**Customer.** A contract testing group with about sixty gas chromatographs. They run them day and night, repair them with their own people and pay for every part, so they want standard wearing parts.

**Product.** A liquid autosampler: a small handling arm with its own vial tray. It sits on the chromatograph, draws liquid from a vial and injects it into either of two inlets.

**Samples.** 100 vials, 12 x 32 mm with 11 mm caps, 0.45 kg full, plus four wash vials, 20 x 38 mm. Caps and septa take up to 15 N to pierce.

**Syringes.** 5 to 100 µl, up to 20 g, barrel 6.6 mm, needle 57 mm. Plunger stroke is up to 60 mm (54 mm for 10 µl), at up to 15 N. They are changed by hand, without tools. The 10 µl syringe must dose in 0.1 µl steps. Needle and plunger move at up to 300 mm/s. The sideways move from vial to inlet takes 1.5 s at most.

**Host.** Two inlets, 68.4 mm apart, in hot cans 32 mm across that rise 42 mm above its flat top. Each ends in an M12 x 1 nose, 66 mm high. The needle must reach 43 mm below the nose's top. We may change the septum nuts and drill the host's top. Supply is 24 V, 3 A, through a 9-way plug.

**Room.** Base 520 x 245 mm, height 425 mm. In use, moving parts may reach up to 80 mm past the base's left edge. Mass 8 kg at most: one person lifts it off without opening an inlet.

**Duty.** 100 injections a day for seven years. 100 ml of solvent spilled into the vial tray must not reach the drives. IEC 61010-1 applies.

**Business.** 800 a year, at a works cost of 1,600 euro. We machine and assemble instruments. Tooling is capped at 150,000 euro, and two fitters build the whole volume.

## Design

**What pushes on the needle**

I add the forces as if they all peaked together, at the bottom of an injection. Piercing takes 15 N. A sprung needle guide, which a thin needle needs, adds up to 4.8 N, and the sled's balance spring pulls up by another 4.4 N. The vertical drive must therefore give about 25 N, plus friction. The plunger needs 15 N. Sideways there is only inertia and friction.

**100 vials inside 245 mm**

Pockets for 12 mm vials, with walls between them and room for a guide to land on one cap, take about 15 mm of pitch. In a single ring, 100 of them would need a circle 477 mm across, so one ring is out. A fixed 10 x 10 tray under a gantry would fit, but its two long slides would stand in solvent vapour above the vials and carry the whole vertical unit.

I choose a carousel and a swivelling tower. The tower's axis stands 139 mm from the carousel's, and the needle swings at a radius of 100 mm, so its arc crosses the vial rings and both inlets. The tower's angle picks the ring and the carousel's angle picks the pocket. Rings of 40, 33 and 27 pockets at radii of 95, 80 and 65 mm hold 100 vials, and four wash pockets lie at 45 mm. The carousel is 212 mm across in a base 220 mm wide.

**Two turning drives from one set of parts**

Each axis has a 0.9 degree NEMA 17 stepper and a 20 to 120 tooth belt drive. At 70% of holding torque this gives 0.26 x 0.7 x 6 = 1.1 N m. The tower turns about 2.5 kg at a radius of some 70 mm. Reaching 120 deg/s in 0.1 s takes about 0.26 N m, and the rest is for cables and bearings. The carousel needs less, but sharing the motor and large pulley saves a spare part and a setup. Servos with encoders would strain the cost aim, so each axis finds home with an optical sensor.

The tower's spindle runs in two 6805 bearings, 25 mm apart. About 20 N at the needle puts 20 x 100 / 25 = 80 N on each, which is little for that size.

**Needle, guide and plunger on one line**

Lead screws would give force cheaply, but 300 mm/s on a 5 mm lead means 60 turns a second, too fast for a small stepper. Belts do it at 7.5 turns a second for the sled (40 mm a turn) and 9.4 for the plunger (32 mm a turn).

The sled's motor gives 0.4 x 0.7 / 0.00637 = 44 N against 25 N. The sled runs on two 8 mm rods in polymer bushes. Its belt lies 66 mm behind the needle, so the two bushes on the left rod are set 103 mm apart. Even with all 66 mm as the lever, friction would lock them only at a coefficient near 0.8. The right rod floats in the head plate, so spacing errors don't bind the sled.

The plunger's NEMA 14 motor gives 16 N, and its carriage rides on a 7 mm miniature rail. One full step is 0.08 mm, or 0.015 µl with the 10 µl syringe.

The stainless guide has a 0.9 mm bore for the 0.72 mm needle. Its cup, 13.4 mm across, centres on an 11 mm cap or on the 9 mm tip of our own septum nut. The nose is 14 mm across and passes the neighbouring caps by 2.4 mm.

There is no brake. A balance spring carries the sled's 5 N near travel height. At the lowest place it pulls 9.4 N, so with the power off the sled doesn't sink further.

**Cables through a tower that turns 270 degrees**

A slip ring for 14 conductors would be a wearing part that the customer pays for. Two 5 mm spiral cables pass up the spindle's 16 mm bore instead, and form a coil of four turns on the tower's axis. Turning 135 degrees each way from the middle changes the coil's radius by about a tenth. Pins limit the swing.

The range carries the needle clear of the carousel on one side and past the inlets on the other. The price is that the tower's nose swings over the base's left edge.

**Hot inlets and spilled solvent**

The cans rise through the base. Round each stands a stainless tube with 4 mm of air inside it and 3 mm between it and the plastic roof. Air enters below and leaves round the septum nut. Whether the roof, which is polypropylene, stays cool enough is to be tested.

The carousel turns in a well with a 10 mm collar round its shaft. The lowest opening is a screw's collar, 4 mm above the floor, which leaves room for about 130 ml. The carousel is polypropylene, for its resistance to solvents. A rim 6 mm high round its edge keeps a spill from the hot inlets, and a ring 7 mm high round the knob keeps it from the shaft.

**What the tooling money buys**

Five moulds go where shape and looks need them: housing, two tower shells, clear door and carousel. The housing, with its well, is flame-rated polypropylene, since many solvents attack PC-ABS. The shells, which stand clear of spills, are flame-rated PC-ABS. IEC 61010-1 favours such grades round the electronics. Their walls are 3 and 2.5 mm, with draft.

The chassis holds bearings, motors and boards in line. A die-casting die would compete with the moulds for the same money, so it is sand-cast in A356 with a 5 mm deck, drafted walls and milled seats. Aluminium also helps to keep the machine liftable.

The tower's spine is an extruded channel, since that die is cheap. Covers, flags and the mount are laser-cut, shafts are turned, and the sled's main parts are milled from 6061. The two cable guides are sintered nylon, which needs no tool.

**Building it, and lifting it off**

Two fitters and 800 machines a year leave about 4.4 hours each, so base, sled and tower are built side by side. The base takes bearings, pulleys, motors, cables and board, then housing and bottom cover. The sled is finished on the bench and slides on to the tower's rods. The tower then drops on to the spindle and is held by two set screws. Door and shells come last.

A steel mount stays on the host. A vee and a flat in its edge bear on the two cans and put the tower's axis 100 mm from both inlets. To remove the sampler, the user unplugs it and takes off knob, carousel and inlet cover. After two M4 screws it lifts off its pins, past the closed inlets.

A thumb screw frees the syringe's barrel clip, and a knurled nut frees the plunger.

**Check against the brief**

- **Capacity:** met, 100 vials and four wash vials.
- **Room:** met with the door shut. The base is 470 x 220 mm of 520 x 245, the height 382 mm of 425, and the nose passes the left edge by 63 mm of 80 at the rear end of its swing. An open door would pass it there by about 100 mm, so the control must turn the tower to the front for a syringe change.
- **Mass:** met on estimate, 7 kg against 8.
- **Needle depth:** met as drawn, 43 mm, with the sled 0.9 mm from its lower end. Whether that covers the tolerances of needle, septum nut and stops isn't shown; they must be added up before release.
- **Plunger stroke and dose step:** met, 65 mm of travel for 60, and 0.015 µl for 0.1.
- **Sideways move:** met by calculation. The longest is 115 degrees, which takes 115 / 120 + 0.1 = 1.1 s of the 1.5 s allowed.
- **Piercing force:** met by calculation for the drive, not yet shown for the needle, and to be tested on the hardest caps. The drive has it at low speed, 44 N against 25 N. A 0.6 mm needle, free for 54 mm between barrel and guide, would buckle at about 8.5 N (π² x 190,000 x 0.0064 / 37.5²). The syringes are therefore ordered with a 0.72 mm needle, whose bore of under 0.2 mm hardly weakens it: it holds 17.6 N (π² x 190,000 x 0.0132 / 37.5²) against 15 N. As that leaves only 2.6 N, the inlet septa are bought pre-pierced. The sum takes a straight needle loaded on its axis; its bow and its play in the guide have still to be worked in.
- **Plunger force:** to be tested. The motor gives 16 N at low speed, which leaves 1 N for friction and the carriage's weight. This is the weakest drive: its friction has to be worked out, and if that and the weight pass 1 N, it needs a stronger motor. The 10 µl syringe's own 0.46 mm plunger would buckle under 15 N when drawn out, so that force is for thicker plungers only.
- **300 mm/s on both slides:** to be tested, as stepper torque falls with speed.
- **Syringe change:** no tools needed. Threading the needle into the guide is to be tried.
- **Lifting off with the inlets closed:** met, as the bottom cover's 39 mm holes clear the 32 mm cans and the 19 mm septum nuts.
- **Spill:** to be tested. The well holds about 130 ml. From a flat carousel some liquid would run over the edge on to the housing, toward the hot inlets. The rim holds all 100 ml even before any drains: 178 cm² between the vials x 6 mm = 107 ml. The test must show that the polypropylene housing withstands the customer's solvents, and that what the rim holds back drains past the vials into the well, not under the knob to the shaft. The ring also holds in up to 17 ml that falls round the knob (24.9 cm² x 7 mm), so the test must show that this too runs into the well, through the slot for the hub's pin.
- **Standard wearing parts:** met for belts, bearings, bushes and motors, missed for the guide fork, the coil springs and the tower's two cables, which are heat-set to their coil. The springs must become catalogue sizes, with their forces worked out anew; would the customer accept the fork and cables as priced spares?
- **Seven years' duty:** to be tested, above all the cable coil and the polymer bushes.
- **Supply:** met for 24 V and the 9-way plug; the draw, estimated at 40 W of the 72 W available, is to be tested.
- **IEC 61010-1:** missed, as opening the door doesn't stop the needle. The door must get a switch that cuts all four drives. Its place on the tower and its wiring have to be worked out, and it may take another core in the tower's cables. Nor does anything guard a hand on the vial tray, under the needle, even with the door shut; a guard or sensor for that must be designed too. The rest is to be assessed.
- **Works cost and tooling:** not costed; quotes must be set against the 1,600 and 150,000 euro. Shared drives, open-loop steppers, the sand casting and only five moulds serve them.
- **Assembly time:** to be timed.

Without encoders, a lost step shows only at the next homing, and until then the needle may enter the wrong vial. That stays open: either the axes home before each injection, for which the time has to be worked out, or they need encoders.

The model below doesn't have the door switch, the guard for the vial tray or the catalogue springs yet. All three hold up its release, and so do the needle's tolerances, the choice about lost steps and the customer's answer about the spares.

design.py (build123d, millimetres) builds the pieces and their assembly, and ends with product, the parts list, where each made piece names the folder of its shop programs. Its other words: bodies: what moves as one, the first standing still; joins: how the copies of a body hold; joints: a tree, each at 0 in the pose drawn; after: joints that move first; holds_by: the pair that keeps a setting, or hand, or load; stops: copies that meet at the end of a range; couples: gears, screws, belts and cables; springs: their two ends; cables: drawn only; order: each copy with the way it comes from, and how far; show: about six seconds of the product at work; stands: false if it is held, hung or bolted down; mounted: what a wall, door or bench holds; carries: the load of its use; yearly: how many are made in a year; spec: the ratings, loads, sizes and flows of such a product; drives: what moves each axis; tools: tool points with their payload. Part 1 of 4:

FILE: design.py
"""Liquid autosampler for a gas chromatograph: a 100-vial carousel and a swivelling syringe tower on one base.

Base frame: origin under the carousel's axis, tail toward +y.
Tower frame: origin under the tower's axis, x toward the needle, y to the tower's left. Heights are above the host's top.
"""
import math
from functools import cache

from build123d import *


def polar(radius, angle, about=(0, 0)):
    return (about[0] + radius * math.cos(math.radians(angle)), about[1] + radius * math.sin(math.radians(angle)))


def square(pitch, about=(0, 0)):
    return [(about[0] + i * pitch / 2, about[1] + j * pitch / 2) for i, j in ((1, 1), (-1, 1), (-1, -1), (1, -1))]


def rounded(points, radius):
    return [(x, y, radius) for x, y in points]


def slope(angle):
    return math.tan(math.radians(angle))


# Axes
TOWER_AT = (-57, 127)
TOWER_HEADING = -82
REACH = 100
TOWER_RANGE = (-50, 220)  # from the front left, over carousel and inlets, to the rear left
SLED_RANGE = (-60, 40)
PLUNGER_RANGE = (-2, 63)
GUIDE_TRAVEL = 52
DOOR_SWING = 101

# Base housing
BASE_R, BASE_TAIL_Y, BASE_FLANK_R, BASE_CORNER_R = 110, 360, 500, 7
BASE_Z, BASE_TOP, BASE_WALL, DRAFT = 4, 60, 3, 1
WELL_R, WELL_Z = 106.5, 37
WELL_COLLAR_D, WELL_COLLAR_TOP = 46, 47
NECK_COLLAR_D, NECK_COLLAR_TOP = 32, 64
SCREW_WAY_D, SCREW_WAY_TOP = 10, 41
BASE_FILLET = BASE_WALL / 2  # where its walls meet inside
WELL_JOINS_Y = (28.5, 32)  # left and right: ahead of this the well and the skirt share one wall
SHUT_OFF = 3.5  # the lean of edges along which a mould's halves shut on each other
NOTCH_W, NOTCH_TOP = 34, 26.5  # for the host plug
HOUSING_BOSSES = [(-92, 85), (70, 108), (-92, 249), (27, 232)]
COVER_BOSSES = [polar(88, a) for a in (200, 270, 340)]
BOSS_D, BOSS_PILOT = 7.8, 3.2  # for ST3.9 screws
INLET_ANGLES = (35, 75)
INLETS = [polar(REACH, a, TOWER_AT) for a in INLET_ANGLES]
INLET_COVER_W, INLET_COVER_T, INLET_COVER_Z, INLET_COVER_HOLE = 56, 1.5, 59, 28  # it lifts off over the cones, and warm air leaves round them
INLET_D, INLET_TOP, INLET_BORE = 12, 66, 4  # the host's inlets rise into the base
CAN_D, CAN_TOP, LINER_NUT_AF, LINER_NUT_TOP = 32, 42, 22, 51  # the lagged can round an inlet's heater, in which the needle ends, and the liner's nut
SHIELD_D, SHIELD_WALL, SHIELD_TOP, SHIELD_HOLE = 42, 1, 58.6, 42.5  # a flue round each can, open below and above
SEPTUM_D, SEPTUM_T, SEPTUM_SQUEEZE = 11, 3, 0.5  # standard 11 mm septum
CONE_Z, CONE_TOP, CONE_D, CONE_FLANGE_D, CONE_FLANGE_H = 54, 74, 15, 19, 5
CONE_THREAD, CONE_THROAT, CONE_FUNNEL_D = 13, 1.5, 3  # M12 x 1
CONE_NOSE_D, CONE_TIP_D, CUP_ANGLE = 12, 9, 30  # the tip has the slope of the needle guide's cup

# The tower's two cables and the fixed duct that takes them under belt and pulley and up into the spindle
HARNESS_D, HARNESS_BEND, HARNESS_LANES = 5, 16, (3.1, -3.1)  # motor cable, signal cable
HARNESS_X, HARNESS_Z, HARNESS_RISE = -2, 4.7, 4.6  # the duct's x runs from the tower's axis toward the tail
DUCT_ANGLE, DUCT_RAMP, DUCT_L, DUCT_TOP = 94, (79, 88), 93, 24
DUCT_W, DUCT_H, DUCT_GROOVE = 8.8, 7.4, HARNESS_D + 0.2
DUCT_SCREWS, DUCT_EAR_W, DUCT_EAR_T, DUCT_ROOF = [(48, 23), (59, -16)], 9, 2, 9.8
DUCT_WAY, COVER_SLOT_X, MOUNT_SLOT_X = 7, (-8, 94), (12, 88)  # half the width and the ends of the slots in which it hangs
COIL_R, COIL_PITCH, COIL_TURNS = 17, 10.6, 4  # both cables are heat-set to one two-start coil on the tower's axis
COIL_Z, COIL_RISE, COIL_OPENS, COIL_FLATTENS = 89.5, 38, 108, 180  # out of the neck it widens and levels off over so many degrees


def at_duct(x, y):
    return polar(y, DUCT_ANGLE + 90, polar(x, DUCT_ANGLE, TOWER_AT))


# Mount and bottom cover
MOUNT_T, COVER_T, COVER_INSET = BASE_Z, 1.2, 3.8
BAY, VEE = 22, CAN_D / 2 * math.sqrt(2)  # a vee on the first can and a flat on the second put the tower's axis at its reach from both


def at_inlet(k, out, along):
    return polar(along, INLET_ANGLES[k] + 90, polar(out, INLET_ANGLES[k], INLETS[k]))


MOUNT_BAYS = [*rounded([at_inlet(0, *at) for at in ((30, -BAY), (BAY - VEE, -BAY), (-VEE, 0), (BAY - VEE, BAY), (40, BAY))], 4),
              *((*at_inlet(1, out, along), radius) for out, along, radius in ((55, -BAY, 4), (-CAN_D / 2, -BAY, 4), (-CAN_D / 2, BAY, 18), (90, BAY, 4)))]
MOUNT_OUTLINE = [*rounded([(-100, 38), (82, 54), (82, 140)], 8), *MOUNT_BAYS, *rounded([(-45, 335), (-100, 335)], 8)]
MOUNT_SLOT = [at_duct(x, way * DUCT_WAY) for way in (-1, 1) for x in MOUNT_SLOT_X[::-way]]
MOUNT_WINDOW = rounded([(-84, 70), (44, 82), (50, 139), *MOUNT_SLOT, (-84, 139)], 5)
HOST_HOLES = [(-20, 56), (66, 95), (-75, 300)]  # three M5 screws keep the mount on the host when the sampler is lifted off
HOLD_DOWNS, HOLD_DOWN_Z = [(-70, 60), polar(REACH, sum(INLET_ANGLES) / 2, TOWER_AT)], 30.5  # reached under the carousel and under the inlet cover
DOWEL_D, DOWEL_L, DOWEL_PLAY, DOWEL_LEAD_IN, DOWEL_COLLAR_D, DOWEL_COLLAR_H = 6, 16, 0.1, 1, 9, 1

# Chassis
DECK_Z, DECK_TOP = 25, 30
DECK_OUTLINE = [(-28, -30), (28, -30), (84, 72), (84, 125), (58, 200), (14, 275), (-48, 348), (-105, 348), (-105, 62)]
PLUG_WINDOW, HARNESS_WINDOW = (-47, 270, 78, 26), (-57, 253, 18, 30)  # fingers reach the main board's plugs through the first
DECK_WINDOWS = [PLUG_WINDOW, HARNESS_WINDOW, (-54, 311, 32, 28), (2, 86, 44, 24)]
FOOT_Z, FOOT_HOLE, DOWEL_FOOT_HOLE = BASE_Z + COVER_T, 9, 13
FEET = [(-50, 54), (71, 128), (-77, 247)]
DOWEL_FEET = [(60, 70), (12, 244)]
PAD_Z, PAD_TOP = 24, 31
BOARD_SEAT_Z, BOARD_THREAD = 11, 8  # the main board hangs under the deck and comes out from below

# Main bearings as bore, outside, width, inner ring; and their stacks
BEARING_6805, BEARING_6001 = (25, 37, 7, 28.8), (12, 28, 8, 17.1)
TOWER_BOSS_D, TOWER_BOSS_Z, TOWER_BOSS_TOP, TOWER_LIP_D = 47, 19, 56.5, 34
TOWER_BEARINGS_Z = (21.5, 46.5)
CAROUSEL_BOSS_D, CAROUSEL_BOSS_Z, CAROUSEL_BOSS_TOP, CAROUSEL_LIP_D = 39, PAD_Z + 0.5, 50, 24
CAROUSEL_BEARINGS_Z = (27, 39)
TOWER_CLIP, CAROUSEL_CLIP = (39.5, 1.5), (29.4, 1.2)  # flat-wire rings without lugs, in DIN 472 grooves: groove diameter, thickness
SPINDLE_BORE, SPINDLE_SHOULDER_D, SPIGOT_D, SPIGOT_Z, SPIGOT_TOP, SPIGOT_FLAT = 16, 28.5, 24, 66, 85, 11
SHAFT_TOP, STUD_TOP = 58, 70
TIGHT, SLIDING = 0.01, 0.02  # k5 under the spindle's upper bearing; g6 under those that a spring or a nut holds
FIT, PRESS, LEAD_IN = 0.03, 0.02, 0.4  # taken off a spigot; a reamer's size under or over a ground pin; chamfer of a bore

# GT2 belts of 2 mm pitch
BELT_PITCH, BELT_W, BELT_BACK, PITCH_LINE, GROOVE_D, GROOVE_DEPTH = 2, 6, 0.6, 0.254, 1.15, 0.75
GROOVE_FLANK, TOOTH_TIP_R = 20, 0.15
LARGE_TEETH, MOTOR_TEETH, PLUNGER_TEETH = 120, 20, 16
TOWER_BELT_L, CAROUSEL_BELT_L = 320, 420
PULLEY_Z, PULLEY_W, PULLEY_HUB_D, PULLEY_HUB_H, PULLEY_RECESS_D, PULLEY_RECESS_H, PULLEY_PILOT = 10.5, 7, 29, 2, 26, 3, 25
PULLEY_RIM = 7.8  # the toothed width: the home flag lies on it, and so passes over a belt that runs against the motor pulley's upper flange
PULLEY_SCREW_R = (SPINDLE_BORE + PULLEY_PILOT) / 4
PULLEY_SCREWS = [polar(PULLEY_SCREW_R, a) for a in (90, 210, 330)]
PULLEY_DOWEL, PULLEY_DOWEL_CLEAR = polar(PULLEY_SCREW_R, 30), 2.1
STOP_R, STOP_ANGLE, STOP_SPARE, STOP_RING_D, STOP_RING_H = 28, 90, 13.5, 7, 4  # the buffer ring stands on the pulley, round its pin, and is captive under the deck
BUMPER_PIN_D, BUMPER_PIN_L, BUMPER_FLOOR, BUMPER_PAD_TOP = 5, 10, 29.5, 32.5  # the two fixed pins are pressed to the floors of blind holes
STOP_AT = polar(STOP_R, STOP_ANGLE)
BUMPERS = [polar(STOP_R, STOP_ANGLE + a, TOWER_AT) for a in (TOWER_RANGE[0] - STOP_SPARE, TOWER_RANGE[1] + STOP_SPARE)]


def tip_radius(teeth):
    return round(teeth * BELT_PITCH / math.tau - PITCH_LINE, 2)


def centre_distance(length):
    step = (LARGE_TEETH - MOTOR_TEETH) * BELT_PITCH / math.tau
    straight = length - (LARGE_TEETH + MOTOR_TEETH) * BELT_PITCH / 2
    return round((straight + math.sqrt(straight**2 - 8 * step**2)) / 4, 1)


# Stepper motors, NEMA 17 and NEMA 14
NEMA17, NEMA17_HOLES, NEMA14, NEMA14_HOLES, MOTOR_PILOT, MOTOR_SHAFT = 42.3, 31, 35.2, 26, 22, 5
PILOT_SLOT = MOTOR_PILOT + 0.2
BASE_MOTOR_L, SLED_MOTOR_L, PLUNGER_MOTOR_L = 33, 40, 26
TOWER_MOTOR_ANGLE, CAROUSEL_MOTOR_ANGLE = 106, 76
TOWER_MOTOR_AT = polar(centre_distance(TOWER_BELT_L), TOWER_MOTOR_ANGLE, TOWER_AT)
CAROUSEL_MOTOR_AT = polar(centre_distance(CAROUSEL_BELT_L), CAROUSEL_MOTOR_ANGLE)
MOTOR_SEAT_Z, TRAY_Z, TRAY, TRAY_POCKET, TENSION = 23, 19.5, (55, 58), (45, 48), 2
PULLEY_FACE, PULLEY_HUB, PULLEY_FLANGE = 7, 4.5, 1

# Slotted optical sensors and their flags
SENSOR_EARS, SENSOR_EAR_T, SENSOR_HOLES, SENSOR_W, SENSOR_T, SENSOR_ARM, SENSOR_SLOT = 26, 2.5, 20, 13.4, 7, 8.5, 6
SENSOR_SEAT_Z, FLAG_R, FLAG_T, FLAG_H = 28.5, 46, 0.8, 5
FLAG_HOLES = [(35, -3.5), (35, 3.5)]  # the heads run in a free lane, over 2 outside the fixed pins and inside the sensor
TOWER_SENSOR, CAROUSEL_SENSOR = (TOWER_AT, 0), ((0, 0), 90)

# Carousel, hub and knob
CAROUSEL_R, CAROUSEL_TOP, CAROUSEL_SKIN, CAROUSEL_BODY_R, CAROUSEL_INNER_R = 106, 64, 3, 104, 56.5
RIM_W, RIM_TOP, DAM_R, DAM_TOP = 2.5, 70, 31.3, 71  # the rim holds a spill of 100 ml; the dam, a little higher, keeps it from index slot and knob
RINGS, CORE_WALL = [(95, 40), (80, 33), (65, 27)], 1.4  # radius and count of the pockets
POCKET_D, POCKET_DEPTH, POCKET_FLOOR, DRAIN_D = 12.4, 18, 2, 3  # for 12 x 32 vials
POCKETS = [polar(r, 360 * k / n) for r, n in RINGS for k in range(n)]
WASH_D, WASH_DEPTH, WASH_R, WASH_ANGLE = 22.5, 23, 45, 68  # for wash vials to 22 across
WASH_POCKETS = [polar(WASH_R, WASH_ANGLE + 90 * k) for k in range(4)]
HUB_Z, HUB_FLANGE_D, HUB_FLANGE_Z, HUB_SEAT_Z, HUB_D, HUB_TOP = 47, 61, 51.5, 55, 20, 63.5
HUB_BORE, HUB_RECESS_D, HUB_RECESS_Z, WASHER_T = 10, 16, 58.5, 1.6  # a nut in the recess clamps hub and inner rings
KEY_W, KEY_L, KEY_Z, KEY_SEAT, KEYWAY = 3, 8, 53, 1.8, 1.4  # DIN 6885
INDEX_R, INDEX_D, INDEX_L, INDEX_TRAVEL, TRAY_PLAY = 26, 4, 12, 3, 0.1  # the hub's pin clocks the carousel and is seen in its slot
KNOB_D, KNOB_WAIST_D, KNOB_H = 26, 23, 15
KNOB_THREAD = 9  # M6

# Neck and tower shells
NECK_D, NECK_Z, NECK_TOP, NECK_PILOT_D = 46, 61, 95.5, 21
NECK_SCREWS = [polar(17, 45 + 90 * k) for k in range(4)]
NECK_MOUTH = 1.3  # flared for the cables
NECK_SET_SCREWS_Z = (72, 80)
TOWER_Z, TOWER_TOP, SHELL_WALL, SEAM = 92, 382, 2.5, 0.3
BACK_R, BACK_X, CREASE_Y, SIDE_ANGLE = 45, 8, 40, 3
CREASE_X = BACK_X + math.sqrt(BACK_R**2 - CREASE_Y**2)
NOSE_X, NOSE_R, NOSE_LEAN = 114, 70, 4
BLISTER_X, BLISTER_Z, BLISTER_R, BLISTER_EDGE_R = -1.5, 189, 39, 14
WINDOW_Z, WINDOW_TOP, WINDOW_X, CHEEK_DEPTH, RIB = 113, 269, 80, 16, 2.2
PASSAGE_Y, PASSAGE_X = 17.5, (62, 109.5)  # for the syringe holder and guide
NECK_WAY_D, LINTEL_X = NECK_D + 1.2, 111  # the opening round the neck; the back of the rib over the window
RIB_FILLET, NOSE_FILLET = SHELL_WALL / 2, 1.5  # inside the shells
SHELL_SCREWS, SHELL_SCREW_SEAT = [(12, 330)], 34.5  # through the spine
SHELL_PEG, PEG_D, PEG_H, PEG_HOLE = (12, 125), 7, 3, 7.2  # beside the cables' coil the shells stand on pegs in the spine's flanges
NOSE_SCREW, FLOOR_SCREW, TIE_BOSS_Y = (115, 356), (33, 111), -20  # these tie shell to shell
TIE_SCREWS, TIE_SEAT_Y = [NOSE_SCREW, FLOOR_SCREW], TIE_BOSS_Y + 2.5
PLUG_D, PLUG_MOUTH, PLUG_H, PRY_D, PRY_DEPTH = 7.8, 7.75, 3, 3, 1.5  # flush over the shell's screws, with a notch to prise them out
DOOR_GAP, HINGE_AT, HINGE_D, HINGE_EYE, DOOR_FLANGE = 0.3, (88, 30), 3, 3.2, 3
CATCH_Y, CATCH_Z, MAGNET_D, MAGNET_H, TAB_H = -21.5, 198, 6, 3, 24
CATCH_GAP = 0.4  # between the two magnets

# Tower frame
PLATE_T, HEAD_Z = 8, 369
SPINE_Z = NECK_TOP + PLATE_T
SPINE_X, SPINE_BACK, SPINE_WEB, SPINE_Y, SPINE_FLANGE = 22, 2, 4, 30, 8
SPINE_SCREWS, SPINE_DOWELS = [(9, -26), (9, 26)], [(17.5, -26), (17.5, 26)]
FRAME_THREAD, DOWEL_HOLE = 10, 7
COIL_WINDOW, COIL_WINDOW_SIZE, COIL_WINDOW_R = (0, 141), (30, 62), 6  # in the web; with the sled down, a key reaches the syringe holder's screws through it
ROD_D, ROD_L, ROD_X, ROD_Y, ROD_FLOAT, ROD_SEAT = 8, 277, 56.5, 26, 0.6, 4
HINGE_L, HINGE_SEAT, HINGE_ARM_Y, SINK_D = 278, 5, 23, 9.2
RODS = [(ROD_X, ROD_Y), (ROD_X, -ROD_Y)]
FRAME_Y, FRAME_R, COUNTERBORE_D, COUNTERBORE_H = 33.5, 3.5, 7.5, 4.3
SLED_MOTOR_Z, SLED_IDLER_Z, SLED_BELT_X = 199, 355, 34
IDLER_RANGE, IDLER_NUT_T, IDLER_NUT_Z = (-4, 2), 6, (349, 364)  # the idler drops to take the belt, and a jack screw in the head draws it up
JACK_AT, JACK_SINK_D, JACK_SINK_H = (SPINE_X - SPINE_WEB - IDLER_NUT_T / 2, 6), 6.5, 3.3
HEAD_SENSOR_X, BUMPER_L, COLLAR_L = 46.5, 8, 8

# All round cables stay behind the spine, away from the sled; motor cable, signal cable
FLANGE_MID = SPINE_Y - SPINE_FLANGE / 2
EYES, EYE_D, EYE_MOUTH, EYE_Z, EYE_H = [(-3, -33.5), (-6, -27)], HARNESS_D + 0.8, HARNESS_D - 0.6, 192, 8  # they steady the coil and let the cables turn
EYE_SCREW, EYE_FOOT_T = (10, EYE_Z + EYE_H / 2), 3
CABLE_CLIPS = [((-FLANGE_MID, 272), -1), ((-FLANGE_MID, 283), 1)]  # a P-clip's screw, and the side on which its loop lies
CABLE_CLIP_ARM, CABLE_CLIP_W, CABLE_CLIP_T = 8.5, 8, 1
MOTOR_LEAD_D, THIN_LEAD_D, LEAD_BEND = 2.5, 2, 8  # twisted wires: four of 1.0; three of 0.9 for a sensor, or four of 0.8 for the plunger motor

# Sled
SLED_BACK, SLED_FACE, SLED_Z, SLED_SHOULDER_Z, SLED_TOP = 66, 71, 163, 170, 321
LUG_X, LUG_Y, LUG_L, LOW_LUG_Z, BUSH_D, BUSH_L = 48, 18.5, 15, 208, 10, 10
BUSH_PLAY, BUSH_PRESS = 0.05, 0.05  # all bushes are drawn free: pressed into an H7 seat, the bore closes by the interference and leaves the play
RAIL_W, RAIL_H, RAIL_L, RAIL_Z, RAIL_GROOVE = 7, 4.8, 100, 201, 0.5  # MGN7
RAIL_X = SLED_FACE - RAIL_GROOVE
RAIL_HOLES = [(0, RAIL_Z + 5 + 15 * k) for k in range(7)]
RAIL_SCREWS = RAIL_HOLES[2:]
BLOCK_W, BLOCK_L, BLOCK_Z, BLOCK_X = 17, 22.5, 204, RAIL_X + 8  # MGN7C
BLOCK_HOLES = [(y, BLOCK_Z + BLOCK_L / 2 + z) for y in (-6, 6) for z in (-4, 4)]
PLUNGER_MOTOR_Z, PLUNGER_IDLER_Z, PLUNGER_BELT_X = 192, 314, 86.5
FLAT_Y, FLAT_LOOP_Z, FLAT_LIFT = -16, 255, 1.6  # sockets, clips and slots lie in the flat cable's plane
FLAT_W, FLAT_T, FLAT_BEND, FLAT_CLIP_Z, SPINE_FLAT_CLIP_Z = 7.5, 0.2, 4, 290, 282
LEAD_SLOT, FLAT_SLOT, CABLE_SLOT_SIZE = (-13.2, 220), (FLAT_Y, 300), (4, 7)
SPINE_SLOTS = [(-15.5, 339), (15.5, 339)]  # for the flat cable and for the lead of the sled's home sensor
BRACKET_T, BRACKET_Z, BRACKET_TOP, FINGER_TOP = 1.5, 268, 296, 322.5
BRACKET_Y = tip_radius(MOTOR_TEETH) + BELT_BACK
BRACKET_SCREWS, JAW_SCREWS = [(-2, 273.5), (-2, 288.5)], [(43, 277), (43, 289)]
JAW_X, JAW_Z, JAW_T = (29.5, 48), (272, 294), 4.5
BALANCE_AT, BALANCE_Z, BALANCE_TOP = (ROD_X, 13.2), 218, 375
BALANCE_D, BALANCE_WIRE, BALANCE_FREE, BALANCE_COILS = 7, 0.7, 90, 110  # it carries the sled's 5 N

# Syringe of 10 microlitres and what holds it
NEEDLE_Z, NEEDLE_D, BARREL_Z, BARREL_D, BARREL_TOP, FLANGE_D, FLANGE_T = 82, 0.72, 139, 6.6, 217, 10, 2
BUTTON_Z, BUTTON_D, BUTTON_H, BUTTON_ROOM = 226, 8, 3, 4
HOLDER_Y, HOLDER_TOP, HOLDER_FACE, STEM_X, STEM_FACE, STEM_Y = 15.5, 177.5, 103, 92, 101, 8
HOLDER_SCREWS = [(-7, 169), (7, 169)]
RELIEF_X, RELIEF_Z = 73.5, 174.5  # over the plunger motor's screws
GRIP_X, GRIP_Z = 96, (186, 210)  # here the barrel stands free for finger and thumb
CLIP_AT, CLIP_T = (10, 172), 0.3
CARRIAGE_T, CARRIAGE_Z, CARRIAGE_TOP, CARRIAGE_X, CARRIAGE_Y = 2, 224, 239, (90.5, 106), 7
CLAMP_Y = tip_radius(PLUNGER_TEETH) + BELT_BACK
CLAMP_SCREWS, CLAMP_T = [(93, 227.5), (93, 235.5)], 1
PLUNGER_FLAG_AT = (93.2, -3)
STEM_TOP = CARRIAGE_Z + PLUNGER_RANGE[0]
PLUNGER_STOP_Z = CARRIAGE_TOP + PLUNGER_RANGE[1] + 1.5
GUIDE_Z, GUIDE_T, GUIDE_ROD_D = 81, 9, 4
GUIDE_NOSE_D, GUIDE_NOSE_H = 14, 4  # it passes between the neighbours of an empty pocket
GUIDE_RODS = FLOATING_ROD, MAIN_ROD = [(87, -11.5), (87, 11.5)]  # the left one guides; the right one only keeps the foot from turning
GUIDE_SEAT, GUIDE_PLAY, GUIDE_FLOAT = 2, 0.05, 1  # depth of the rods' seats in the foot; running play; the right rod's travel in its slot
GUIDE_BUSH_D, GUIDE_BUSH_L, GUIDE_FLANGE_D, GUIDE_FLANGE_T = 5.5, 6, 9.5, 0.8
EAR_X, EAR_Y, EAR_TOP, EAR_CHAMFER = 82.5, 7.3, 218, 2  # the holder's ear carries the upper bush, so far from the lower that a side push can't lock the rod
FORK_X, FORK_Y, FORK_T, FORK_SCREW, FORK_THREAD = 80, -1, 3, (85, -4.5), 6
GUIDE_ROD_Z, FLOATING_ROD_TOP, MAIN_ROD_TOP = GUIDE_Z + GUIDE_T - GUIDE_SEAT, HOLDER_TOP + FORK_T + 0.5, EAR_TOP + GUIDE_FLANGE_T
GUIDE_ROD_TAP, GUIDE_SINK_D, GUIDE_SINK_H, STOP_WASHER_T = 5.5, 4.5, 1.8, 0.8
NUT_STUD = CARRIAGE_TOP + 1.5 - BUTTON_Z - BUTTON_H
STEM_Z = GUIDE_Z + GUIDE_T + GUIDE_TRAVEL
GUIDE_SPRING_D, GUIDE_SPRING_WIRE, GUIDE_SPRING_FREE, GUIDE_SPRING_COILS = 6.8, 0.4, 108, 31  # together 2 N at rest and 4.8 N at most
GUIDE_FLAG_X, GUIDE_FLAG_H, PLUNGER_FLAG_H, FLAG_FINGER = 90, 6, 7, 4

# Circuit boards: outlines, holes and sockets (x, y, turn) from each board's corner
BOARD_T = 1.6
MAIN_BOARD_AT = (-102, 258)
MAIN_BOARD = [(0, 0), (126, 0), (60, 94), (0, 94)]
MAIN_HOLES = [(7, 7), (102, 7), (7, 78), (50, 78)]
HOST_SOCKET = (26, 94, 0)
HOST_LOCKS = [(HOST_SOCKET[0] + way * 12.5, HOST_SOCKET[1] - 5) for way in (-1, 1)]
MAIN_MOTOR_SOCKETS, MAIN_SENSOR_SOCKETS = [(21, 9, 0), (88, 9, 0)], [(35, 9, 0), (47, 9, 0)]
MAIN_HARNESS_SOCKET, MAIN_SIGNAL_SOCKET = (60, 9, 0), (74, 9, 0)
TOWER_BOARD_AT, TOWER_BOARD_LIFT = (SPINE_Y, 300), 4  # behind the spine and facing back: its x runs to the tower's right
TOWER_BOARD = [(0, 0), (67, 0), (67, 32), (0, 32)]
TOWER_HOLES = [(SPINE_Y + way * FLANGE_MID, 19) for way in (-1, 1)]
TOWER_FLAT_SOCKET = (SPINE_Y - FLAT_Y, 27, 180)
TOWER_HARNESS_SOCKET, TOWER_SIGNAL_SOCKET, TOWER_MOTOR_SOCKET, TOWER_SENSOR_SOCKET = (60.5, 5.5, 0), (47.5, 4, 0), (24, 7, 0), (14.5, 22, 0)
SLED_BOARD_AT, SLED_BOARD_LIFT = (-33, 172), 3
SLED_BOARD = [(0, 0), (17, 0), (17, 84), (23.6, 90), (23.6, 112), (0, 112)]
SLED_HOLES = [(8.5, 19), (8.5, 92)]
SLED_FLAT_SOCKET, SLED_MOTOR_SOCKET = (FLAT_Y - SLED_BOARD_AT[0], 106, 180), (11, 36, 180)
GUIDE_SENSOR, PLUNGER_SENSOR = (8.5, 6.5, 0), (8.5, 71, 0)
SLED_BOARD_X = SLED_FACE + SLED_BOARD_LIFT
FLAG_Y, FLAG_X = SLED_BOARD_AT[0] + GUIDE_SENSOR[0], 81

# Metric screws: pitch and clearance hole
PITCH = {2: 0.4, 2.5: 0.45, 3: 0.5, 4: 0.7, 5: 0.8, 6: 1, 12: 1}
CLEAR, SHEET_M3 = {2: 2.4, 2.5: 2.9, 3: 3.4, 4: 4.5, 5: 5.5}, 3.2


def shifted(points, by):
    return [(x + by[0], y + by[1]) for x, y in points]


BOARD_POSTS, DUCT_POSTS = shifted(MAIN_HOLES, MAIN_BOARD_AT), [at_duct(*at) for at in DUCT_SCREWS]
HOST_X = MAIN_BOARD_AT[0] + HOST_SOCKET[0]


# Features

def level(z):
    return Plane.XY.offset(z)


def front(x):
    """Sketch coordinates y, z; the normal is +x."""
    return Plane.YZ.offset(x)


def side(y):
    """Sketch coordinates x, z; the normal is -y."""
    return Plane.XZ.offset(-y)


def outline(points):
    """Corners as (x, y), or as (x, y, radius)."""
    with BuildSketch() as sketch:
        Polygon(*[p[:2] for p in points], align=None)
        for x, y, radius in [p for p in points if len(p) == 3]:
            fillet(sketch.vertices().sort_by_distance((x, y))[0], radius)
    face = sketch.face()
    return face if face.normal_at().Z > 0 else -face


def prism(plane, points, amount, radius=0, taper=0, mode=Mode.ADD):
    face = plane * outline(rounded(points, radius) if radius else points)
    extrude(face if amount > 0 else -face, abs(amount), taper=taper, mode=mode)


def corners(x0, x1, y0, y1):
    return [(x0, y0), (x1, y0), (x1, y1), (x0, y1)]


def block(xs, ys, zs, mode=Mode.ADD):
    with Locations((min(xs), min(ys), min(zs))):
        Box(abs(xs[1] - xs[0]), abs(ys[1] - ys[0]), abs(zs[1] - zs[0]), align=Align.MIN, mode=mode)


def rounds(plane, points, d, amount, mode=Mode.ADD):
    with BuildSketch(plane) as sketch:
        with Locations(*points):
            Circle(d / 2)
    extrude(sketch.sketch, amount, mode=mode)


def holes(plane, points, d, amount):
    rounds(plane, points, d, amount, Mode.SUBTRACT)


def tapped(plane, points, d, amount):
    """Blind threads, with the tap drill three pitches deeper."""
    holes(plane, points, d, amount)
    holes(plane, points, round(d - PITCH[d], 1), amount + math.copysign(3 * PITCH[d], amount))


def slots(plane, points, travel, d, amount, turn=90):
    with BuildSketch(plane) as sketch:
        with Locations(*points):
            SlotCenterToCenter(travel, d, rotation=turn)
    extrude(sketch.sketch, amount, mode=Mode.SUBTRACT)


def turned(profile, points=((0, 0),), plane=Plane.XY, mode=Mode.ADD):
    """A profile of (radius, height), or a face, revolved about the plane's normal at each point."""
    solid = Solid.revolve(Plane.XZ * (profile if isinstance(profile, Face) else outline(profile)), 360, Axis.Z)
    add([plane.location * Pos(x, y) * solid for x, y in points], mode=mode)


def lead_ins(plane, points, d, way, size=LEAD_IN):
    """Chamfers at the mouths of bores that run from the plane along (1) or against (-1) its normal."""
    turned([(0, 0), (d / 2 + size, 0), (d / 2 - 0.1, way * (size + 0.1)), (0, way * (size + 0.1))], points, plane, Mode.SUBTRACT)


def ring(bore, d, z0, z1, edge=0):
    """The profile of a ring, its edges broken by edge."""
    a, b = bore / 2, d / 2
    if not edge:
        return corners(a, b, z0, z1)
    outer = [(b - edge, z0), (b, z0 + edge), (b, z1 - edge), (b - edge, z1)]
    return outer + ([(a + edge, z1), (a, z1 - edge), (a, z0 + edge), (a + edge, z0)] if bore else [(0, z1), (0, z0)])


def drilled(d, z0, z1):
    """The profile of a hole that ends in the drill's point."""
    return [(0, z0), (d / 2, z0), (d / 2, z1), (0, z1 + math.copysign(d / 2 * slope(31), z1 - z0))]


def post(d, z_root, z_tip, draft=0.5):
    """The profile of a drafted boss or core pin, d across at its tip."""
    return [(0, z_root), (d / 2 + abs(z_tip - z_root) * slope(draft), z_root), (d / 2, z_tip), (0, z_tip)]


def round_tip(profile, radius):
    """The profile of a post with the rim of its tip rounded."""
    return [*profile[:2], (*profile[2], radius), profile[3]]


def round_root(profile, radius):
    """The profile of a post with a fillet where it leaves its wall."""
    (_, z_root), (r, _), tip, axis = profile
    inside = z_root - math.copysign(1, tip[1] - z_root)
    return [(0, inside), (r + radius + 0.1, inside), (r + radius + 0.1, z_root), (r, z_root, radius), tip, axis]


def fold(base, tab, t, radius, bend_y):
    """Sheet with one square bend: base (x, y) lies on z = 0, tab (y, z) stands with its outer face on x = 0."""
    prism(Plane.XY, base, t)
    prism(front(-t), tab, t)
    with BuildSketch(side(bend_y[1])) as sketch:
        with Locations((-radius - t, radius + t)):
            Circle(radius + t)
            Circle(radius, mode=Mode.SUBTRACT)
            Rectangle(radius + t, radius + t, align=(Align.MIN, Align.MAX), mode=Mode.INTERSECT)
    extrude(sketch.sketch, bend_y[1] - bend_y[0])


# Base

def base_outline(inset=0):
    """Round in front, straight on the left, and one large arc from the right to the tail."""
    r, flank, y = BASE_R - inset, BASE_FLANK_R - inset, BASE_TAIL_Y - inset
    tail = (BASE_R - BASE_FLANK_R + math.sqrt(flank**2 - y**2), y)
    with BuildSketch() as sketch:
        with BuildLine():
            ThreePointArc((-r, 0), (0, -r), (r, 0))
            RadiusArc((r, 0), tail, -flank)
            Polyline(tail, (-r, y), (-r, 0))
        make_face()
        fillet(sketch.vertices().group_by(Axis.Y)[-1], BASE_CORNER_R - inset)
    return sketch.face()


def inlet_outline(gap=0):
    path = Edge.make_three_point_arc(INLETS[0], polar(REACH, sum(INLET_ANGLES) / 2, TOWER_AT), INLETS[1])
    with BuildSketch() as sketch:
        SlotArc(path, INLET_COVER_W + 2 * gap)
    return sketch.face()


def collar(d, z0, z1):
    lean = (z1 - z0 + BASE_WALL) * slope(DRAFT)
    return [(0, z0), (d / 2 + 2 + lean, z0), (d / 2 + 2, z1), (0, z1)]


@cache
def base_skin():
    with BuildPart() as skin:
        extrude(level(BASE_Z) * base_outline(), BASE_TOP - BASE_Z, taper=DRAFT)
        fillet(skin.edges().group_by(Axis.Z)[-1], 1.5)
        turned(round_tip(post(2 * WELL_R - 0.8, BASE_TOP + 1, WELL_Z, DRAFT), BASE_FILLET), mode=Mode.SUBTRACT)
        turned(collar(WELL_COLLAR_D, WELL_Z - 1, WELL_COLLAR_TOP))
        turned(collar(SCREW_WAY_D, WELL_Z - 1, SCREW_WAY_TOP), HOLD_DOWNS[:1])
        turned(collar(NECK_COLLAR_D, BASE_TOP - 1, NECK_COLLAR_TOP), [TOWER_AT])
        extrude(level(INLET_COVER_Z) * inlet_outline(0.4), 2, mode=Mode.SUBTRACT)
    return skin.part


def base_room(roof):
    """The inside of the skirt, rounded where it meets that roof."""
    with BuildPart() as room:
        extrude(level(BASE_Z - 1) * base_outline(BASE_WALL), roof - BASE_Z + 1, taper=DRAFT)
        fillet(room.edges().group_by(Axis.Z)[-1], BASE_FILLET)
    return room.part


NOTCH = [(HOST_X + way * (NOTCH_W / 2 + (NOTCH_TOP - z) * slope(SHUT_OFF)), z) for way, z in ((-1, 0), (1, 0), (1, NOTCH_TOP), (-1, NOTCH_TOP))]


def make_base_housing():
    under_well, under_top, low = WELL_Z - BASE_WALL, BASE_TOP - BASE_WALL, WELL_Z - 2 * BASE_WALL
    with BuildPart() as shared:  # the well's wall runs into the skirt where the gap between them would be a slit
        for x, y in zip((-130, 0), WELL_JOINS_Y):
            prism(front(x), [(-130, low), (y, low), (y + 0.5, BASE_TOP), (-130, BASE_TOP)], 130)
        add(base_room(under_well), mode=Mode.SUBTRACT)
    with BuildPart() as room:
        add(base_room(under_top))
        turned(round_root(post(2 * (WELL_R + 2.4), under_top, under_well, DRAFT), BASE_FILLET), mode=Mode.SUBTRACT)
        add(shared.part, mode=Mode.SUBTRACT)
    with BuildPart() as housing:
        add(base_skin())
        add(room.part, mode=Mode.SUBTRACT)
        turned(post(WELL_COLLAR_D, under_well - 1, WELL_COLLAR_TOP + 1, DRAFT), mode=Mode.SUBTRACT)
        turned(post(NECK_COLLAR_D, under_top - 1, NECK_COLLAR_TOP + 1, DRAFT), [TOWER_AT], mode=Mode.SUBTRACT)
        extrude(level(under_top - 1) * inlet_outline(-4), 5, mode=Mode.SUBTRACT)  # keeps the plastic off the heat shields
        turned(post(SCREW_WAY_D, under_well - 1, SCREW_WAY_TOP + 1, DRAFT), HOLD_DOWNS[:1], mode=Mode.SUBTRACT)
        for points, root, tip in ((HOUSING_BOSSES, under_top, PAD_TOP), (COVER_BOSSES, under_well, FOOT_Z)):
            turned(round_root(post(BOSS_D, root, tip), BASE_WALL / 4), points)
            turned(post(BOSS_PILOT - 0.4, tip - 1, root), points, mode=Mode.SUBTRACT)
        prism(side(BASE_TAIL_Y + 1), NOTCH, 8, mode=Mode.SUBTRACT)
    return housing.part


def cast_post(d, z_root, z_tip):
    """The profile of a cast boss, with its draft and root fillet."""
    way, root = math.copysign(1, z_tip - z_root), d / 2 + abs(z_tip - z_root) * slope(1.5)
    if abs(z_tip - z_root) < 3.5:
        return [(0, z_root - way), (root + 1, z_root - way), (root + 1, z_root), (d / 2, z_tip), (0, z_tip)]
    with BuildSketch() as sketch:
        Polygon((0, z_root - way), (root + 3.1, z_root - way), (root + 3.1, z_root), (root, z_root), (d / 2, z_tip), (0, z_tip), align=None)
        fillet(sketch.vertices().sort_by_distance((root, z_root))[0], 3)
    return sketch.face()


FACED_POSTS = [  # places, diameter, root, face
    ([(0, 0)], CAROUSEL_BOSS_D, DECK_TOP, CAROUSEL_BOSS_TOP), ([TOWER_AT], TOWER_BOSS_D, DECK_TOP, TOWER_BOSS_TOP), ([TOWER_AT], TOWER_BOSS_D - 2, DECK_Z, TOWER_BOSS_Z),
    (FEET + DOWEL_FEET + HOLD_DOWNS, 11, DECK_Z, FOOT_Z), (BOARD_POSTS, 7, DECK_Z, BOARD_SEAT_Z), (DUCT_POSTS, 7, DECK_Z, DUCT_ROOF),
    (HOUSING_BOSSES, 11, DECK_TOP, PAD_TOP), (HOLD_DOWNS, 11, DECK_TOP, HOLD_DOWN_Z), (HOUSING_BOSSES, 11, DECK_Z, PAD_Z),
]
RAW_POSTS = [([(0, 0)], CAROUSEL_BOSS_D, DECK_Z, CAROUSEL_BOSS_Z), (BUMPERS, 9, DECK_Z, PAD_Z), (BUMPERS, 10, DECK_TOP, BUMPER_PAD_TOP)]
MOTORS_AT = [TOWER_MOTOR_AT, CAROUSEL_MOTOR_AT]


def rectangle(centre, w, h):
    return corners(centre[0] - w / 2, centre[0] + w / 2, centre[1] - h / 2, centre[1] + h / 2)


def sensor_places(sensor):
    """The middle of a home sensor and its two screws."""
    centre, angle = sensor
    return [polar(FLAG_R + k * SENSOR_HOLES / 2, angle, centre) for k in (0, -1, 1)]


def sensor_pocket(sensor, length, radius):
    size = (length, SENSOR_T + 2)
    return sensor_places(sensor)[0], size if sensor[1] == 0 else size[::-1], radius


SENSORS = [TOWER_SENSOR, CAROUSEL_SENSOR]
SENSOR_SCREWS = [at for sensor in SENSORS for at in sensor_places(sensor)[1:]]
MOTOR_SCREWS = [at for centre in MOTORS_AT for at in square(NEMA17_HOLES, centre)]
TRAY_POCKETS = [(centre, TRAY_POCKET, 5.5) for centre in MOTORS_AT]  # middle, size, corner radius
EAR_POCKETS = [sensor_pocket(sensor, SENSOR_EARS + 2, 3.2) for sensor in SENSORS]
SENSOR_WINDOWS = [sensor_pocket(sensor, SENSOR_W + 1, 2.2) for sensor in SENSORS]


def motor_tray(centre):
    """It hangs under the deck, with a fillet at its root."""
    with BuildPart() as tray:
        prism(level(DECK_Z), rectangle(centre, *TRAY), TRAY_Z - DECK_Z, radius=6, taper=2)
        prism(level(DECK_Z), rectangle(centre, 70, 70), 1)
        fillet(tray.faces().filter_by(Plane.XY).sort_by(Axis.Z)[1].inner_wires()[0].edges(), 2)
        prism(level(DECK_Z), DECK_OUTLINE, TRAY_Z - DECK_Z - 1, radius=12, taper=2, mode=Mode.INTERSECT)
    return tray.part


def chassis_casting():
    """The chassis before its bores, pockets and holes."""
    with BuildPart() as casting:
        prism(level(DECK_Z), DECK_OUTLINE, DECK_TOP - DECK_Z, radius=12, taper=2)
        for x, y, w, h in DECK_WINDOWS:
            prism(level(DECK_TOP + 1), rectangle((x, y), w, h), -8, radius=6, taper=2, mode=Mode.SUBTRACT)
        add([motor_tray(centre) for centre in MOTORS_AT])
        for points, d, root, face in FACED_POSTS + RAW_POSTS:
            turned(cast_post(d, root, face), points)
    return casting.part


def bearing_seat(bearing, lip_d, zs, z0, z1, clip):
    r, groove = bearing[1] / 2, zs[1] + bearing[2]
    return [(0, z0 - 1), (lip_d / 2, z0 - 1), (lip_d / 2, zs[0]), (r, zs[0]), (r, groove), (clip[0] / 2, groove), (clip[0] / 2, groove + clip[1] + 0.1),
            (r, groove + clip[1] + 0.1), (r, z1 - LEAD_IN), (r + LEAD_IN, z1), (0, z1)]


def make_chassis():
    with BuildPart() as chassis:
        add(chassis_casting())
        turned(bearing_seat(BEARING_6805, TOWER_LIP_D, TOWER_BEARINGS_Z, TOWER_BOSS_Z, TOWER_BOSS_TOP, TOWER_CLIP), [TOWER_AT], mode=Mode.SUBTRACT)
        turned(bearing_seat(BEARING_6001, CAROUSEL_LIP_D, CAROUSEL_BEARINGS_Z, CAROUSEL_BOSS_Z, CAROUSEL_BOSS_TOP, CAROUSEL_CLIP), mode=Mode.SUBTRACT)
        for pockets, floor in ((TRAY_POCKETS, MOTOR_SEAT_Z), (EAR_POCKETS, SENSOR_SEAT_Z), (SENSOR_WINDOWS, DECK_Z - 2)):
            for centre, size, radius in pockets:
                prism(level(floor), rectangle(centre, *size), 10, radius=radius, mode=Mode.SUBTRACT)
        slots(level(TRAY_Z), MOTORS_AT, TENSION, PILOT_SLOT, 5)
        slots(level(TRAY_Z), MOTOR_SCREWS, TENSION, CLEAR[3], 5)
        holes(level(DECK_Z - 2), SENSOR_SCREWS, 3, 7)
        tapped(level(FOOT_Z), FEET, 4, FOOT_HOLE)
        holes(level(FOOT_Z), DOWEL_FEET, DOWEL_D + DOWEL_PLAY, DOWEL_FOOT_HOLE)
        lead_ins(level(FOOT_Z), DOWEL_FEET, DOWEL_D + DOWEL_PLAY, 1, DOWEL_LEAD_IN)
        holes(level(PAD_Z), BUMPERS, BUMPER_PIN_D - PRESS, BUMPER_FLOOR - PAD_Z)
        holes(level(PAD_Z), HOUSING_BOSSES, CLEAR[4], 8)
        holes(level(FOOT_Z), HOLD_DOWNS, CLEAR[4], HOLD_DOWN_Z - FOOT_Z)
        holes(level(TRAY_Z), INLETS, SHIELD_HOLE, DECK_TOP - TRAY_Z)
        tapped(level(BOARD_SEAT_Z), BOARD_POSTS, 3, BOARD_THREAD)
        tapped(level(DUCT_ROOF), DUCT_POSTS, 3, BOARD_THREAD)
    return chassis.part


COVER_HOLES = [(FEET + COVER_BOSSES + HOLD_DOWNS, CLEAR[4]), (DOWEL_FEET, DOWEL_COLLAR_D + 0.5), (HOST_HOLES, 13), (INLETS, SHIELD_D - 3 * SHIELD_WALL)]
COVER_SLOT = rounded([at_duct(*at) for at in corners(*COVER_SLOT_X, -DUCT_WAY, DUCT_WAY)], 3)


def make_bottom_cover():
    with BuildPart() as cover:
        extrude(base_outline(COVER_INSET), COVER_T)
        for points, d in COVER_HOLES:
            holes(Plane.XY, points, d, COVER_T)
        prism(Plane.XY, COVER_SLOT, COVER_T, mode=Mode.SUBTRACT)
    return cover.part


MOUNT_HOLES = [(HOST_HOLES, 6), (FEET, 10)]


def make_mount():
    """It is set against the two cans once and stays on the host; the sampler drops on to its pins. Air reaches the flues through its bays."""
    with BuildPart() as mount:
        prism(Plane.XY, MOUNT_OUTLINE, MOUNT_T)
        prism(Plane.XY, MOUNT_WINDOW, MOUNT_T, mode=Mode.SUBTRACT)
        for points, d in [*MOUNT_HOLES, (DOWEL_FEET, DOWEL_D - PRESS), (HOLD_DOWNS, 4)]:
            holes(Plane.XY, points, d, MOUNT_T)
        lead_ins(level(MOUNT_T), DOWEL_FEET, DOWEL_D, -1)
    return mount.part


def make_heat_shield():
    with BuildPart() as shield:
        turned(ring(SHIELD_D - 2 * SHIELD_WALL, SHIELD_D, 0, SHIELD_TOP - FOOT_Z))
    return shield.part


DUCT_PATH = [(HARNESS_X, DUCT_TOP), (HARNESS_X, HARNESS_Z), (DUCT_RAMP[0], HARNESS_Z), (DUCT_RAMP[1], HARNESS_Z + HARNESS_RISE), (DUCT_L, HARNESS_Z + HARNESS_RISE)]


def make_harness_duct():
    """A cable snaps into each side. It dips through the bottom cover into the mount's window, and so keeps them 2 from pulley and belt."""
    with BuildPart() as duct:
        with BuildLine(Plane.XZ) as path:
            FilletPolyline(*DUCT_PATH, radius=HARNESS_BEND)
        with BuildSketch(Plane((HARNESS_X, 0, DUCT_TOP))) as section:
            RectangleRounded(DUCT_H, DUCT_W, 1)
            with Locations(*[(0, y) for y in HARNESS_LANES]):
                Circle(DUCT_GROOVE / 2, mode=Mode.SUBTRACT)
        sweep(section.sketch, path.wire())
        with BuildSketch(level(DUCT_ROOF)) as ears:
            SlotArc(Edge.make_line(*DUCT_SCREWS), DUCT_EAR_W)
        extrude(ears.sketch, -DUCT_EAR_T)
        holes(level(DUCT_ROOF), DUCT_SCREWS, SHEET_M3, -DUCT_EAR_T)
    return duct.part


def make_inlet_cover():
    with BuildPart() as cover:
        extrude(inlet_outline(), INLET_COVER_T)
        holes(Plane.XY, INLETS, INLET_COVER_HOLE, INLET_COVER_T)
    return cover.part


CONE_H, CONE_FLANGE_Z = CONE_TOP - CONE_Z, INLET_COVER_Z + INLET_COVER_T + 0.5 - CONE_Z
CONE_ROOF, CONE_FLANGE_TOP = INLET_TOP + SEPTUM_T - SEPTUM_SQUEEZE - CONE_Z, CONE_FLANGE_Z + CONE_FLANGE_H
CONE_SKIRT = [(CONE_D / 2 - 0.4, 0), (CONE_D / 2, 0.4), (CONE_D / 2, CONE_FLANGE_Z), (CONE_FLANGE_D / 2 - 0.3, CONE_FLANGE_Z), (CONE_FLANGE_D / 2, CONE_FLANGE_Z + 0.3)]
CONE_HEAD = [(CONE_FLANGE_D / 2, CONE_FLANGE_TOP - 0.5), (CONE_FLANGE_D / 2 - 0.5, CONE_FLANGE_TOP), (CONE_D / 2, CONE_FLANGE_TOP), (CONE_D / 2, CONE_ROOF + 1.5),
             (CONE_D / 2 - 0.5, CONE_ROOF + 2), (CONE_NOSE_D / 2, CONE_ROOF + 2), (CONE_NOSE_D / 2, CONE_H - (CONE_NOSE_D - CONE_TIP_D) / 2 * slope(CUP_ANGLE)), (CONE_TIP_D / 2, CONE_H)]

def make_inlet_cone():
    """The knurled nut that squeezes the septum on the host's inlet; the needle guide centres on its tip."""
    with BuildPart() as cone:
        turned([(0, 0), *CONE_SKIRT, *CONE_HEAD, (0, CONE_H)])
        holes(Plane.XY, [(0, 0)], INLET_D, CONE_THREAD)
        holes(Plane.XY, [(0, 0)], SEPTUM_D, CONE_ROOF)
        holes(Plane.XY, [(0, 0)], CONE_THROAT, CONE_H)
        lead_ins(level(CONE_H), [(0, 0)], CONE_THROAT, -1, (CONE_FUNNEL_D - CONE_THROAT) / 2)
    return cone.part


PULLEY_TOP = PULLEY_Z + PULLEY_W
PILOT_R, SPIGOT_R, SPINDLE_SEAT_R, SHAFT_R = (PULLEY_PILOT - FIT) / 2, (SPIGOT_D - FIT) / 2, (BEARING_6805[0] + TIGHT) / 2, (BEARING_6001[0] - SLIDING) / 2
SPINDLE_SHOULDER_Z, FLAT_Z, PULLEY_THREAD, PULLEY_DOWEL_HOLE = TOWER_BEARINGS_Z[1] + BEARING_6805[2], SPIGOT_Z + 2, 7, 5
SLIDING_R = (BEARING_6805[0] - SLIDING) / 2
SPINDLE_FOOT = [(SLIDING_R - 0.5, PULLEY_TOP), (SLIDING_R, PULLEY_TOP + 0.5), (SLIDING_R, TOWER_BEARINGS_Z[1] - 1), (SPINDLE_SEAT_R, TOWER_BEARINGS_Z[1] - 0.5),
                (SPINDLE_SEAT_R, SPINDLE_SHOULDER_Z), (SPINDLE_SHOULDER_D / 2, SPINDLE_SHOULDER_Z)]
SPINDLE_HEAD = [(SPINDLE_SHOULDER_D / 2, SPIGOT_Z), (SPIGOT_R, SPIGOT_Z), (SPIGOT_R, SPIGOT_TOP - 1), (SPIGOT_R - 1, SPIGOT_TOP)]


def make_spindle():
    with BuildPart() as spindle:
        turned([(0, PULLEY_TOP), *SPINDLE_FOOT, *SPINDLE_HEAD, (0, SPIGOT_TOP)])
        holes(level(PULLEY_TOP), [(0, 0)], SPINDLE_BORE, SPIGOT_TOP - PULLEY_TOP)
        lead_ins(level(PULLEY_TOP), [(0, 0)], SPINDLE_BORE, 1)
        lead_ins(level(SPIGOT_TOP), [(0, 0)], SPINDLE_BORE, -1)
        with Locations(Rot(0, 0, TOWER_HEADING)):
            block((-SPIGOT_D, -SPIGOT_FLAT), (-8, 8), (FLAT_Z, SPIGOT_TOP), Mode.SUBTRACT)
        tapped(level(PULLEY_TOP), PULLEY_SCREWS, 2.5, PULLEY_THREAD)
        holes(level(PULLEY_TOP), [PULLEY_DOWEL], 2 - PRESS, PULLEY_DOWEL_HOLE)
    return spindle.part


SHAFT_HEAD_H, HUB_SEAT_R, STUD_GROOVE = 6, (HUB_BORE - FIT) / 2, (2.25, 3.5, SHAFT_TOP, SHAFT_TOP + 2)
SHAFT_FOOT = [(PILOT_R - 0.5, PULLEY_TOP), (PILOT_R, PULLEY_TOP + 0.5)]
SHAFT_BODY = [(PILOT_R, PULLEY_TOP + SHAFT_HEAD_H), (7.5, PULLEY_TOP + SHAFT_HEAD_H), (7.5, CAROUSEL_BEARINGS_Z[0]), (SHAFT_R, CAROUSEL_BEARINGS_Z[0]), (SHAFT_R, HUB_Z - 1),
              (SHAFT_R - 0.5, HUB_Z - 0.5), (HUB_SEAT_R, HUB_Z - 0.5), (HUB_SEAT_R, SHAFT_TOP - 0.5), (HUB_SEAT_R - 0.5, SHAFT_TOP), (3, SHAFT_TOP), (3, STUD_TOP - 0.7), (2.3, STUD_TOP)]
KEY_X = HUB_BORE / 2 - KEY_SEAT


def make_carousel_shaft():
    with BuildPart() as shaft:
        turned([(0, PULLEY_TOP), *SHAFT_FOOT, *SHAFT_BODY, (0, STUD_TOP)])
        turned(corners(*STUD_GROOVE), mode=Mode.SUBTRACT)
        holes(level(PULLEY_TOP), PULLEY_SCREWS, 2.5, SHAFT_HEAD_H)
        holes(level(PULLEY_TOP), [PULLEY_DOWEL], 2 - PRESS, SHAFT_HEAD_H)
        slots(front(KEY_X), [(0, KEY_Z)], KEY_L - KEY_W, KEY_W, KEY_SEAT)
    return shaft.part


def spacer_profile(bearing, zs):
    return ring(bearing[1] - 4, bearing[1] - 0.2, 0, zs[1] - zs[0] - bearing[2], 0.3)


def make_tower_spacer():
    with BuildPart() as spacer:
        turned(spacer_profile(BEARING_6805, TOWER_BEARINGS_Z))
    return spacer.part


def make_carousel_spacer():
    with BuildPart() as spacer:
        turned(spacer_profile(BEARING_6001, CAROUSEL_BEARINGS_Z))
    return spacer.part


SLEEVE = ring(BEARING_6001[0] + 0.1, 16, 0, CAROUSEL_BEARINGS_Z[1] - CAROUSEL_BEARINGS_Z[0] - BEARING_6001[2], 0.3)


def make_carousel_sleeve():
    """Between the inner rings, so that the nut's force passes by the balls."""
    with BuildPart() as part:
        turned(SLEEVE)
    return part.part


def groove_places(teeth):
    return [polar(tip_radius(teeth) - GROOVE_DEPTH + GROOVE_D / 2, 360 * k / teeth) for k in range(teeth)]


def toothed_rim(teeth):
    """GT2 grooves: a round bottom, flanks that open outward, and rounded tips. A groove lies on x."""
    tip, half = tip_radius(teeth), 180 / teeth
    apex = tip - GROOVE_DEPTH + GROOVE_D / 2 - GROOVE_D / 2 / math.sin(math.radians(GROOVE_FLANK))
    mouth = math.degrees((tip - apex) * slope(GROOVE_FLANK) / tip)
    land = tip * math.cos(math.radians(half - mouth))
    with BuildLine() as pitch:
        FilletPolyline(polar(land, -half), polar(tip, -mouth), (apex, 0), polar(tip, mouth), polar(land, half), radius=(TOOTH_TIP_R, GROOVE_D / 2, TOOTH_TIP_R))
    return Face(Wire([edge.rotate(Axis.Z, 2 * half * k) for k in range(teeth) for edge in pitch.edges()]))


def make_large_pulley():
    """One piece for tower and carousel."""
    top, axis = PULLEY_W + PULLEY_HUB_H, [(0, 0)]
    with BuildPart() as pulley:
        extrude(toothed_rim(LARGE_TEETH), PULLEY_RIM, dir=(0, 0, 1))
        rounds(Plane.XY, axis, PULLEY_HUB_D, top)
        holes(Plane.XY, axis, SPINDLE_BORE, top)
        holes(Plane.XY, axis, PULLEY_RECESS_D, PULLEY_RECESS_H)  # the heads are sunk, clear of the duct
        holes(level(PULLEY_W), axis, PULLEY_PILOT, PULLEY_HUB_H)
        lead_ins(level(top), axis, PULLEY_PILOT, -1)
        holes(Plane.XY, PULLEY_SCREWS, CLEAR[2.5], top)
        holes(Plane.XY, [PULLEY_DOWEL], PULLEY_DOWEL_CLEAR, top)
        holes(Plane.XY, [STOP_AT], 4 - PRESS, top)
        holes(Plane.XY, FLAG_HOLES, 2, top)
    return pulley.part


HOME_FLAG_X = FLAG_R + FLAG_T / 2
HOME_FLAG_HOLES = shifted(FLAG_HOLES, (-HOME_FLAG_X, 0))
HOME_FLAG = dict(base=[(-14.5, -6.5), (-8, -6.5), (-5, -3), (-2 * FLAG_T, -3), (-2 * FLAG_T, 3), (-5, 3), (-8, 6.5), (-14.5, 6.5)],
                 tab=corners(-3, 3, 2 * FLAG_T, FLAG_H), t=FLAG_T, radius=FLAG_T, bend_y=(-3, 3))


def make_home_flag():
    with BuildPart() as flag:
        fold(**HOME_FLAG)
        holes(Plane.XY, HOME_FLAG_HOLES, CLEAR[2], FLAG_T)
    return flag.part


HUB_FOOT = [(8.3, HUB_Z), (8.3, HUB_FLANGE_Z), (HUB_FLANGE_D / 2 - 0.5, HUB_FLANGE_Z), (HUB_FLANGE_D / 2, HUB_FLANGE_Z + 0.5)]
HUB_HEAD = [(HUB_FLANGE_D / 2, HUB_SEAT_Z - 0.5), (HUB_FLANGE_D / 2 - 0.5, HUB_SEAT_Z), (HUB_D / 2, HUB_SEAT_Z), (HUB_D / 2, HUB_TOP - 1), (HUB_D / 2 - 1, HUB_TOP)]


def make_hub():
    with BuildPart() as hub:
        turned([(0, HUB_Z), *HUB_FOOT, *HUB_HEAD, (0, HUB_TOP)])
        holes(level(HUB_Z), [(0, 0)], HUB_BORE, HUB_TOP - HUB_Z)
        holes(level(HUB_RECESS_Z), [(0, 0)], HUB_RECESS_D, HUB_TOP - HUB_RECESS_Z)
        lead_ins(level(HUB_Z), [(0, 0)], HUB_BORE, 1)
        block((0, HUB_BORE / 2 + KEYWAY), (-KEY_W / 2, KEY_W / 2), (HUB_Z, HUB_TOP), Mode.SUBTRACT)
        holes(level(HUB_FLANGE_Z), [(INDEX_R, 0)], INDEX_D - PRESS, HUB_SEAT_Z - HUB_FLANGE_Z)
    return hub.part


def pocket(d, depth):
    """The profile of a pocket with its lead-in and drain."""
    floor, r = CAROUSEL_TOP - depth, d / 2
    mouth = r + depth * slope(0.5)
    return [(0, floor - 4), (DRAIN_D / 2, floor - 4), (DRAIN_D / 2, floor), (r, floor), (mouth, CAROUSEL_TOP - 0.6), (mouth + 0.6, CAROUSEL_TOP), (0, CAROUSEL_TOP)]


def core_outs():
    """Places and sizes of the cores that hollow the widest lands between the pockets, from below."""
    def room(spot):
        radius = math.hypot(*spot)
        return min(min(math.dist(spot, p) for p in POCKETS) - POCKET_D / 2, CAROUSEL_BODY_R - radius, radius - CAROUSEL_INNER_R)

    lands = [max((polar(radius + way * step / 4, 360 * (k + 0.5) / count) for step in range(8, 33)), key=room)
             for radius, count in RINGS for k in range(count) for way in (1, -1)]
    found = []
    for spot in sorted(lands, key=room, reverse=True):
        d = math.floor(4 * (room(spot) - CORE_WALL)) / 2
        gaps = [math.dist(spot, p) - (d + other) / 2 for p, other in found]
        if d >= 2.5 and all(gap > CORE_WALL - 0.4 or 1.5 - d < gap < -0.4 for gap in gaps):
            found.append((spot, d))
    return found
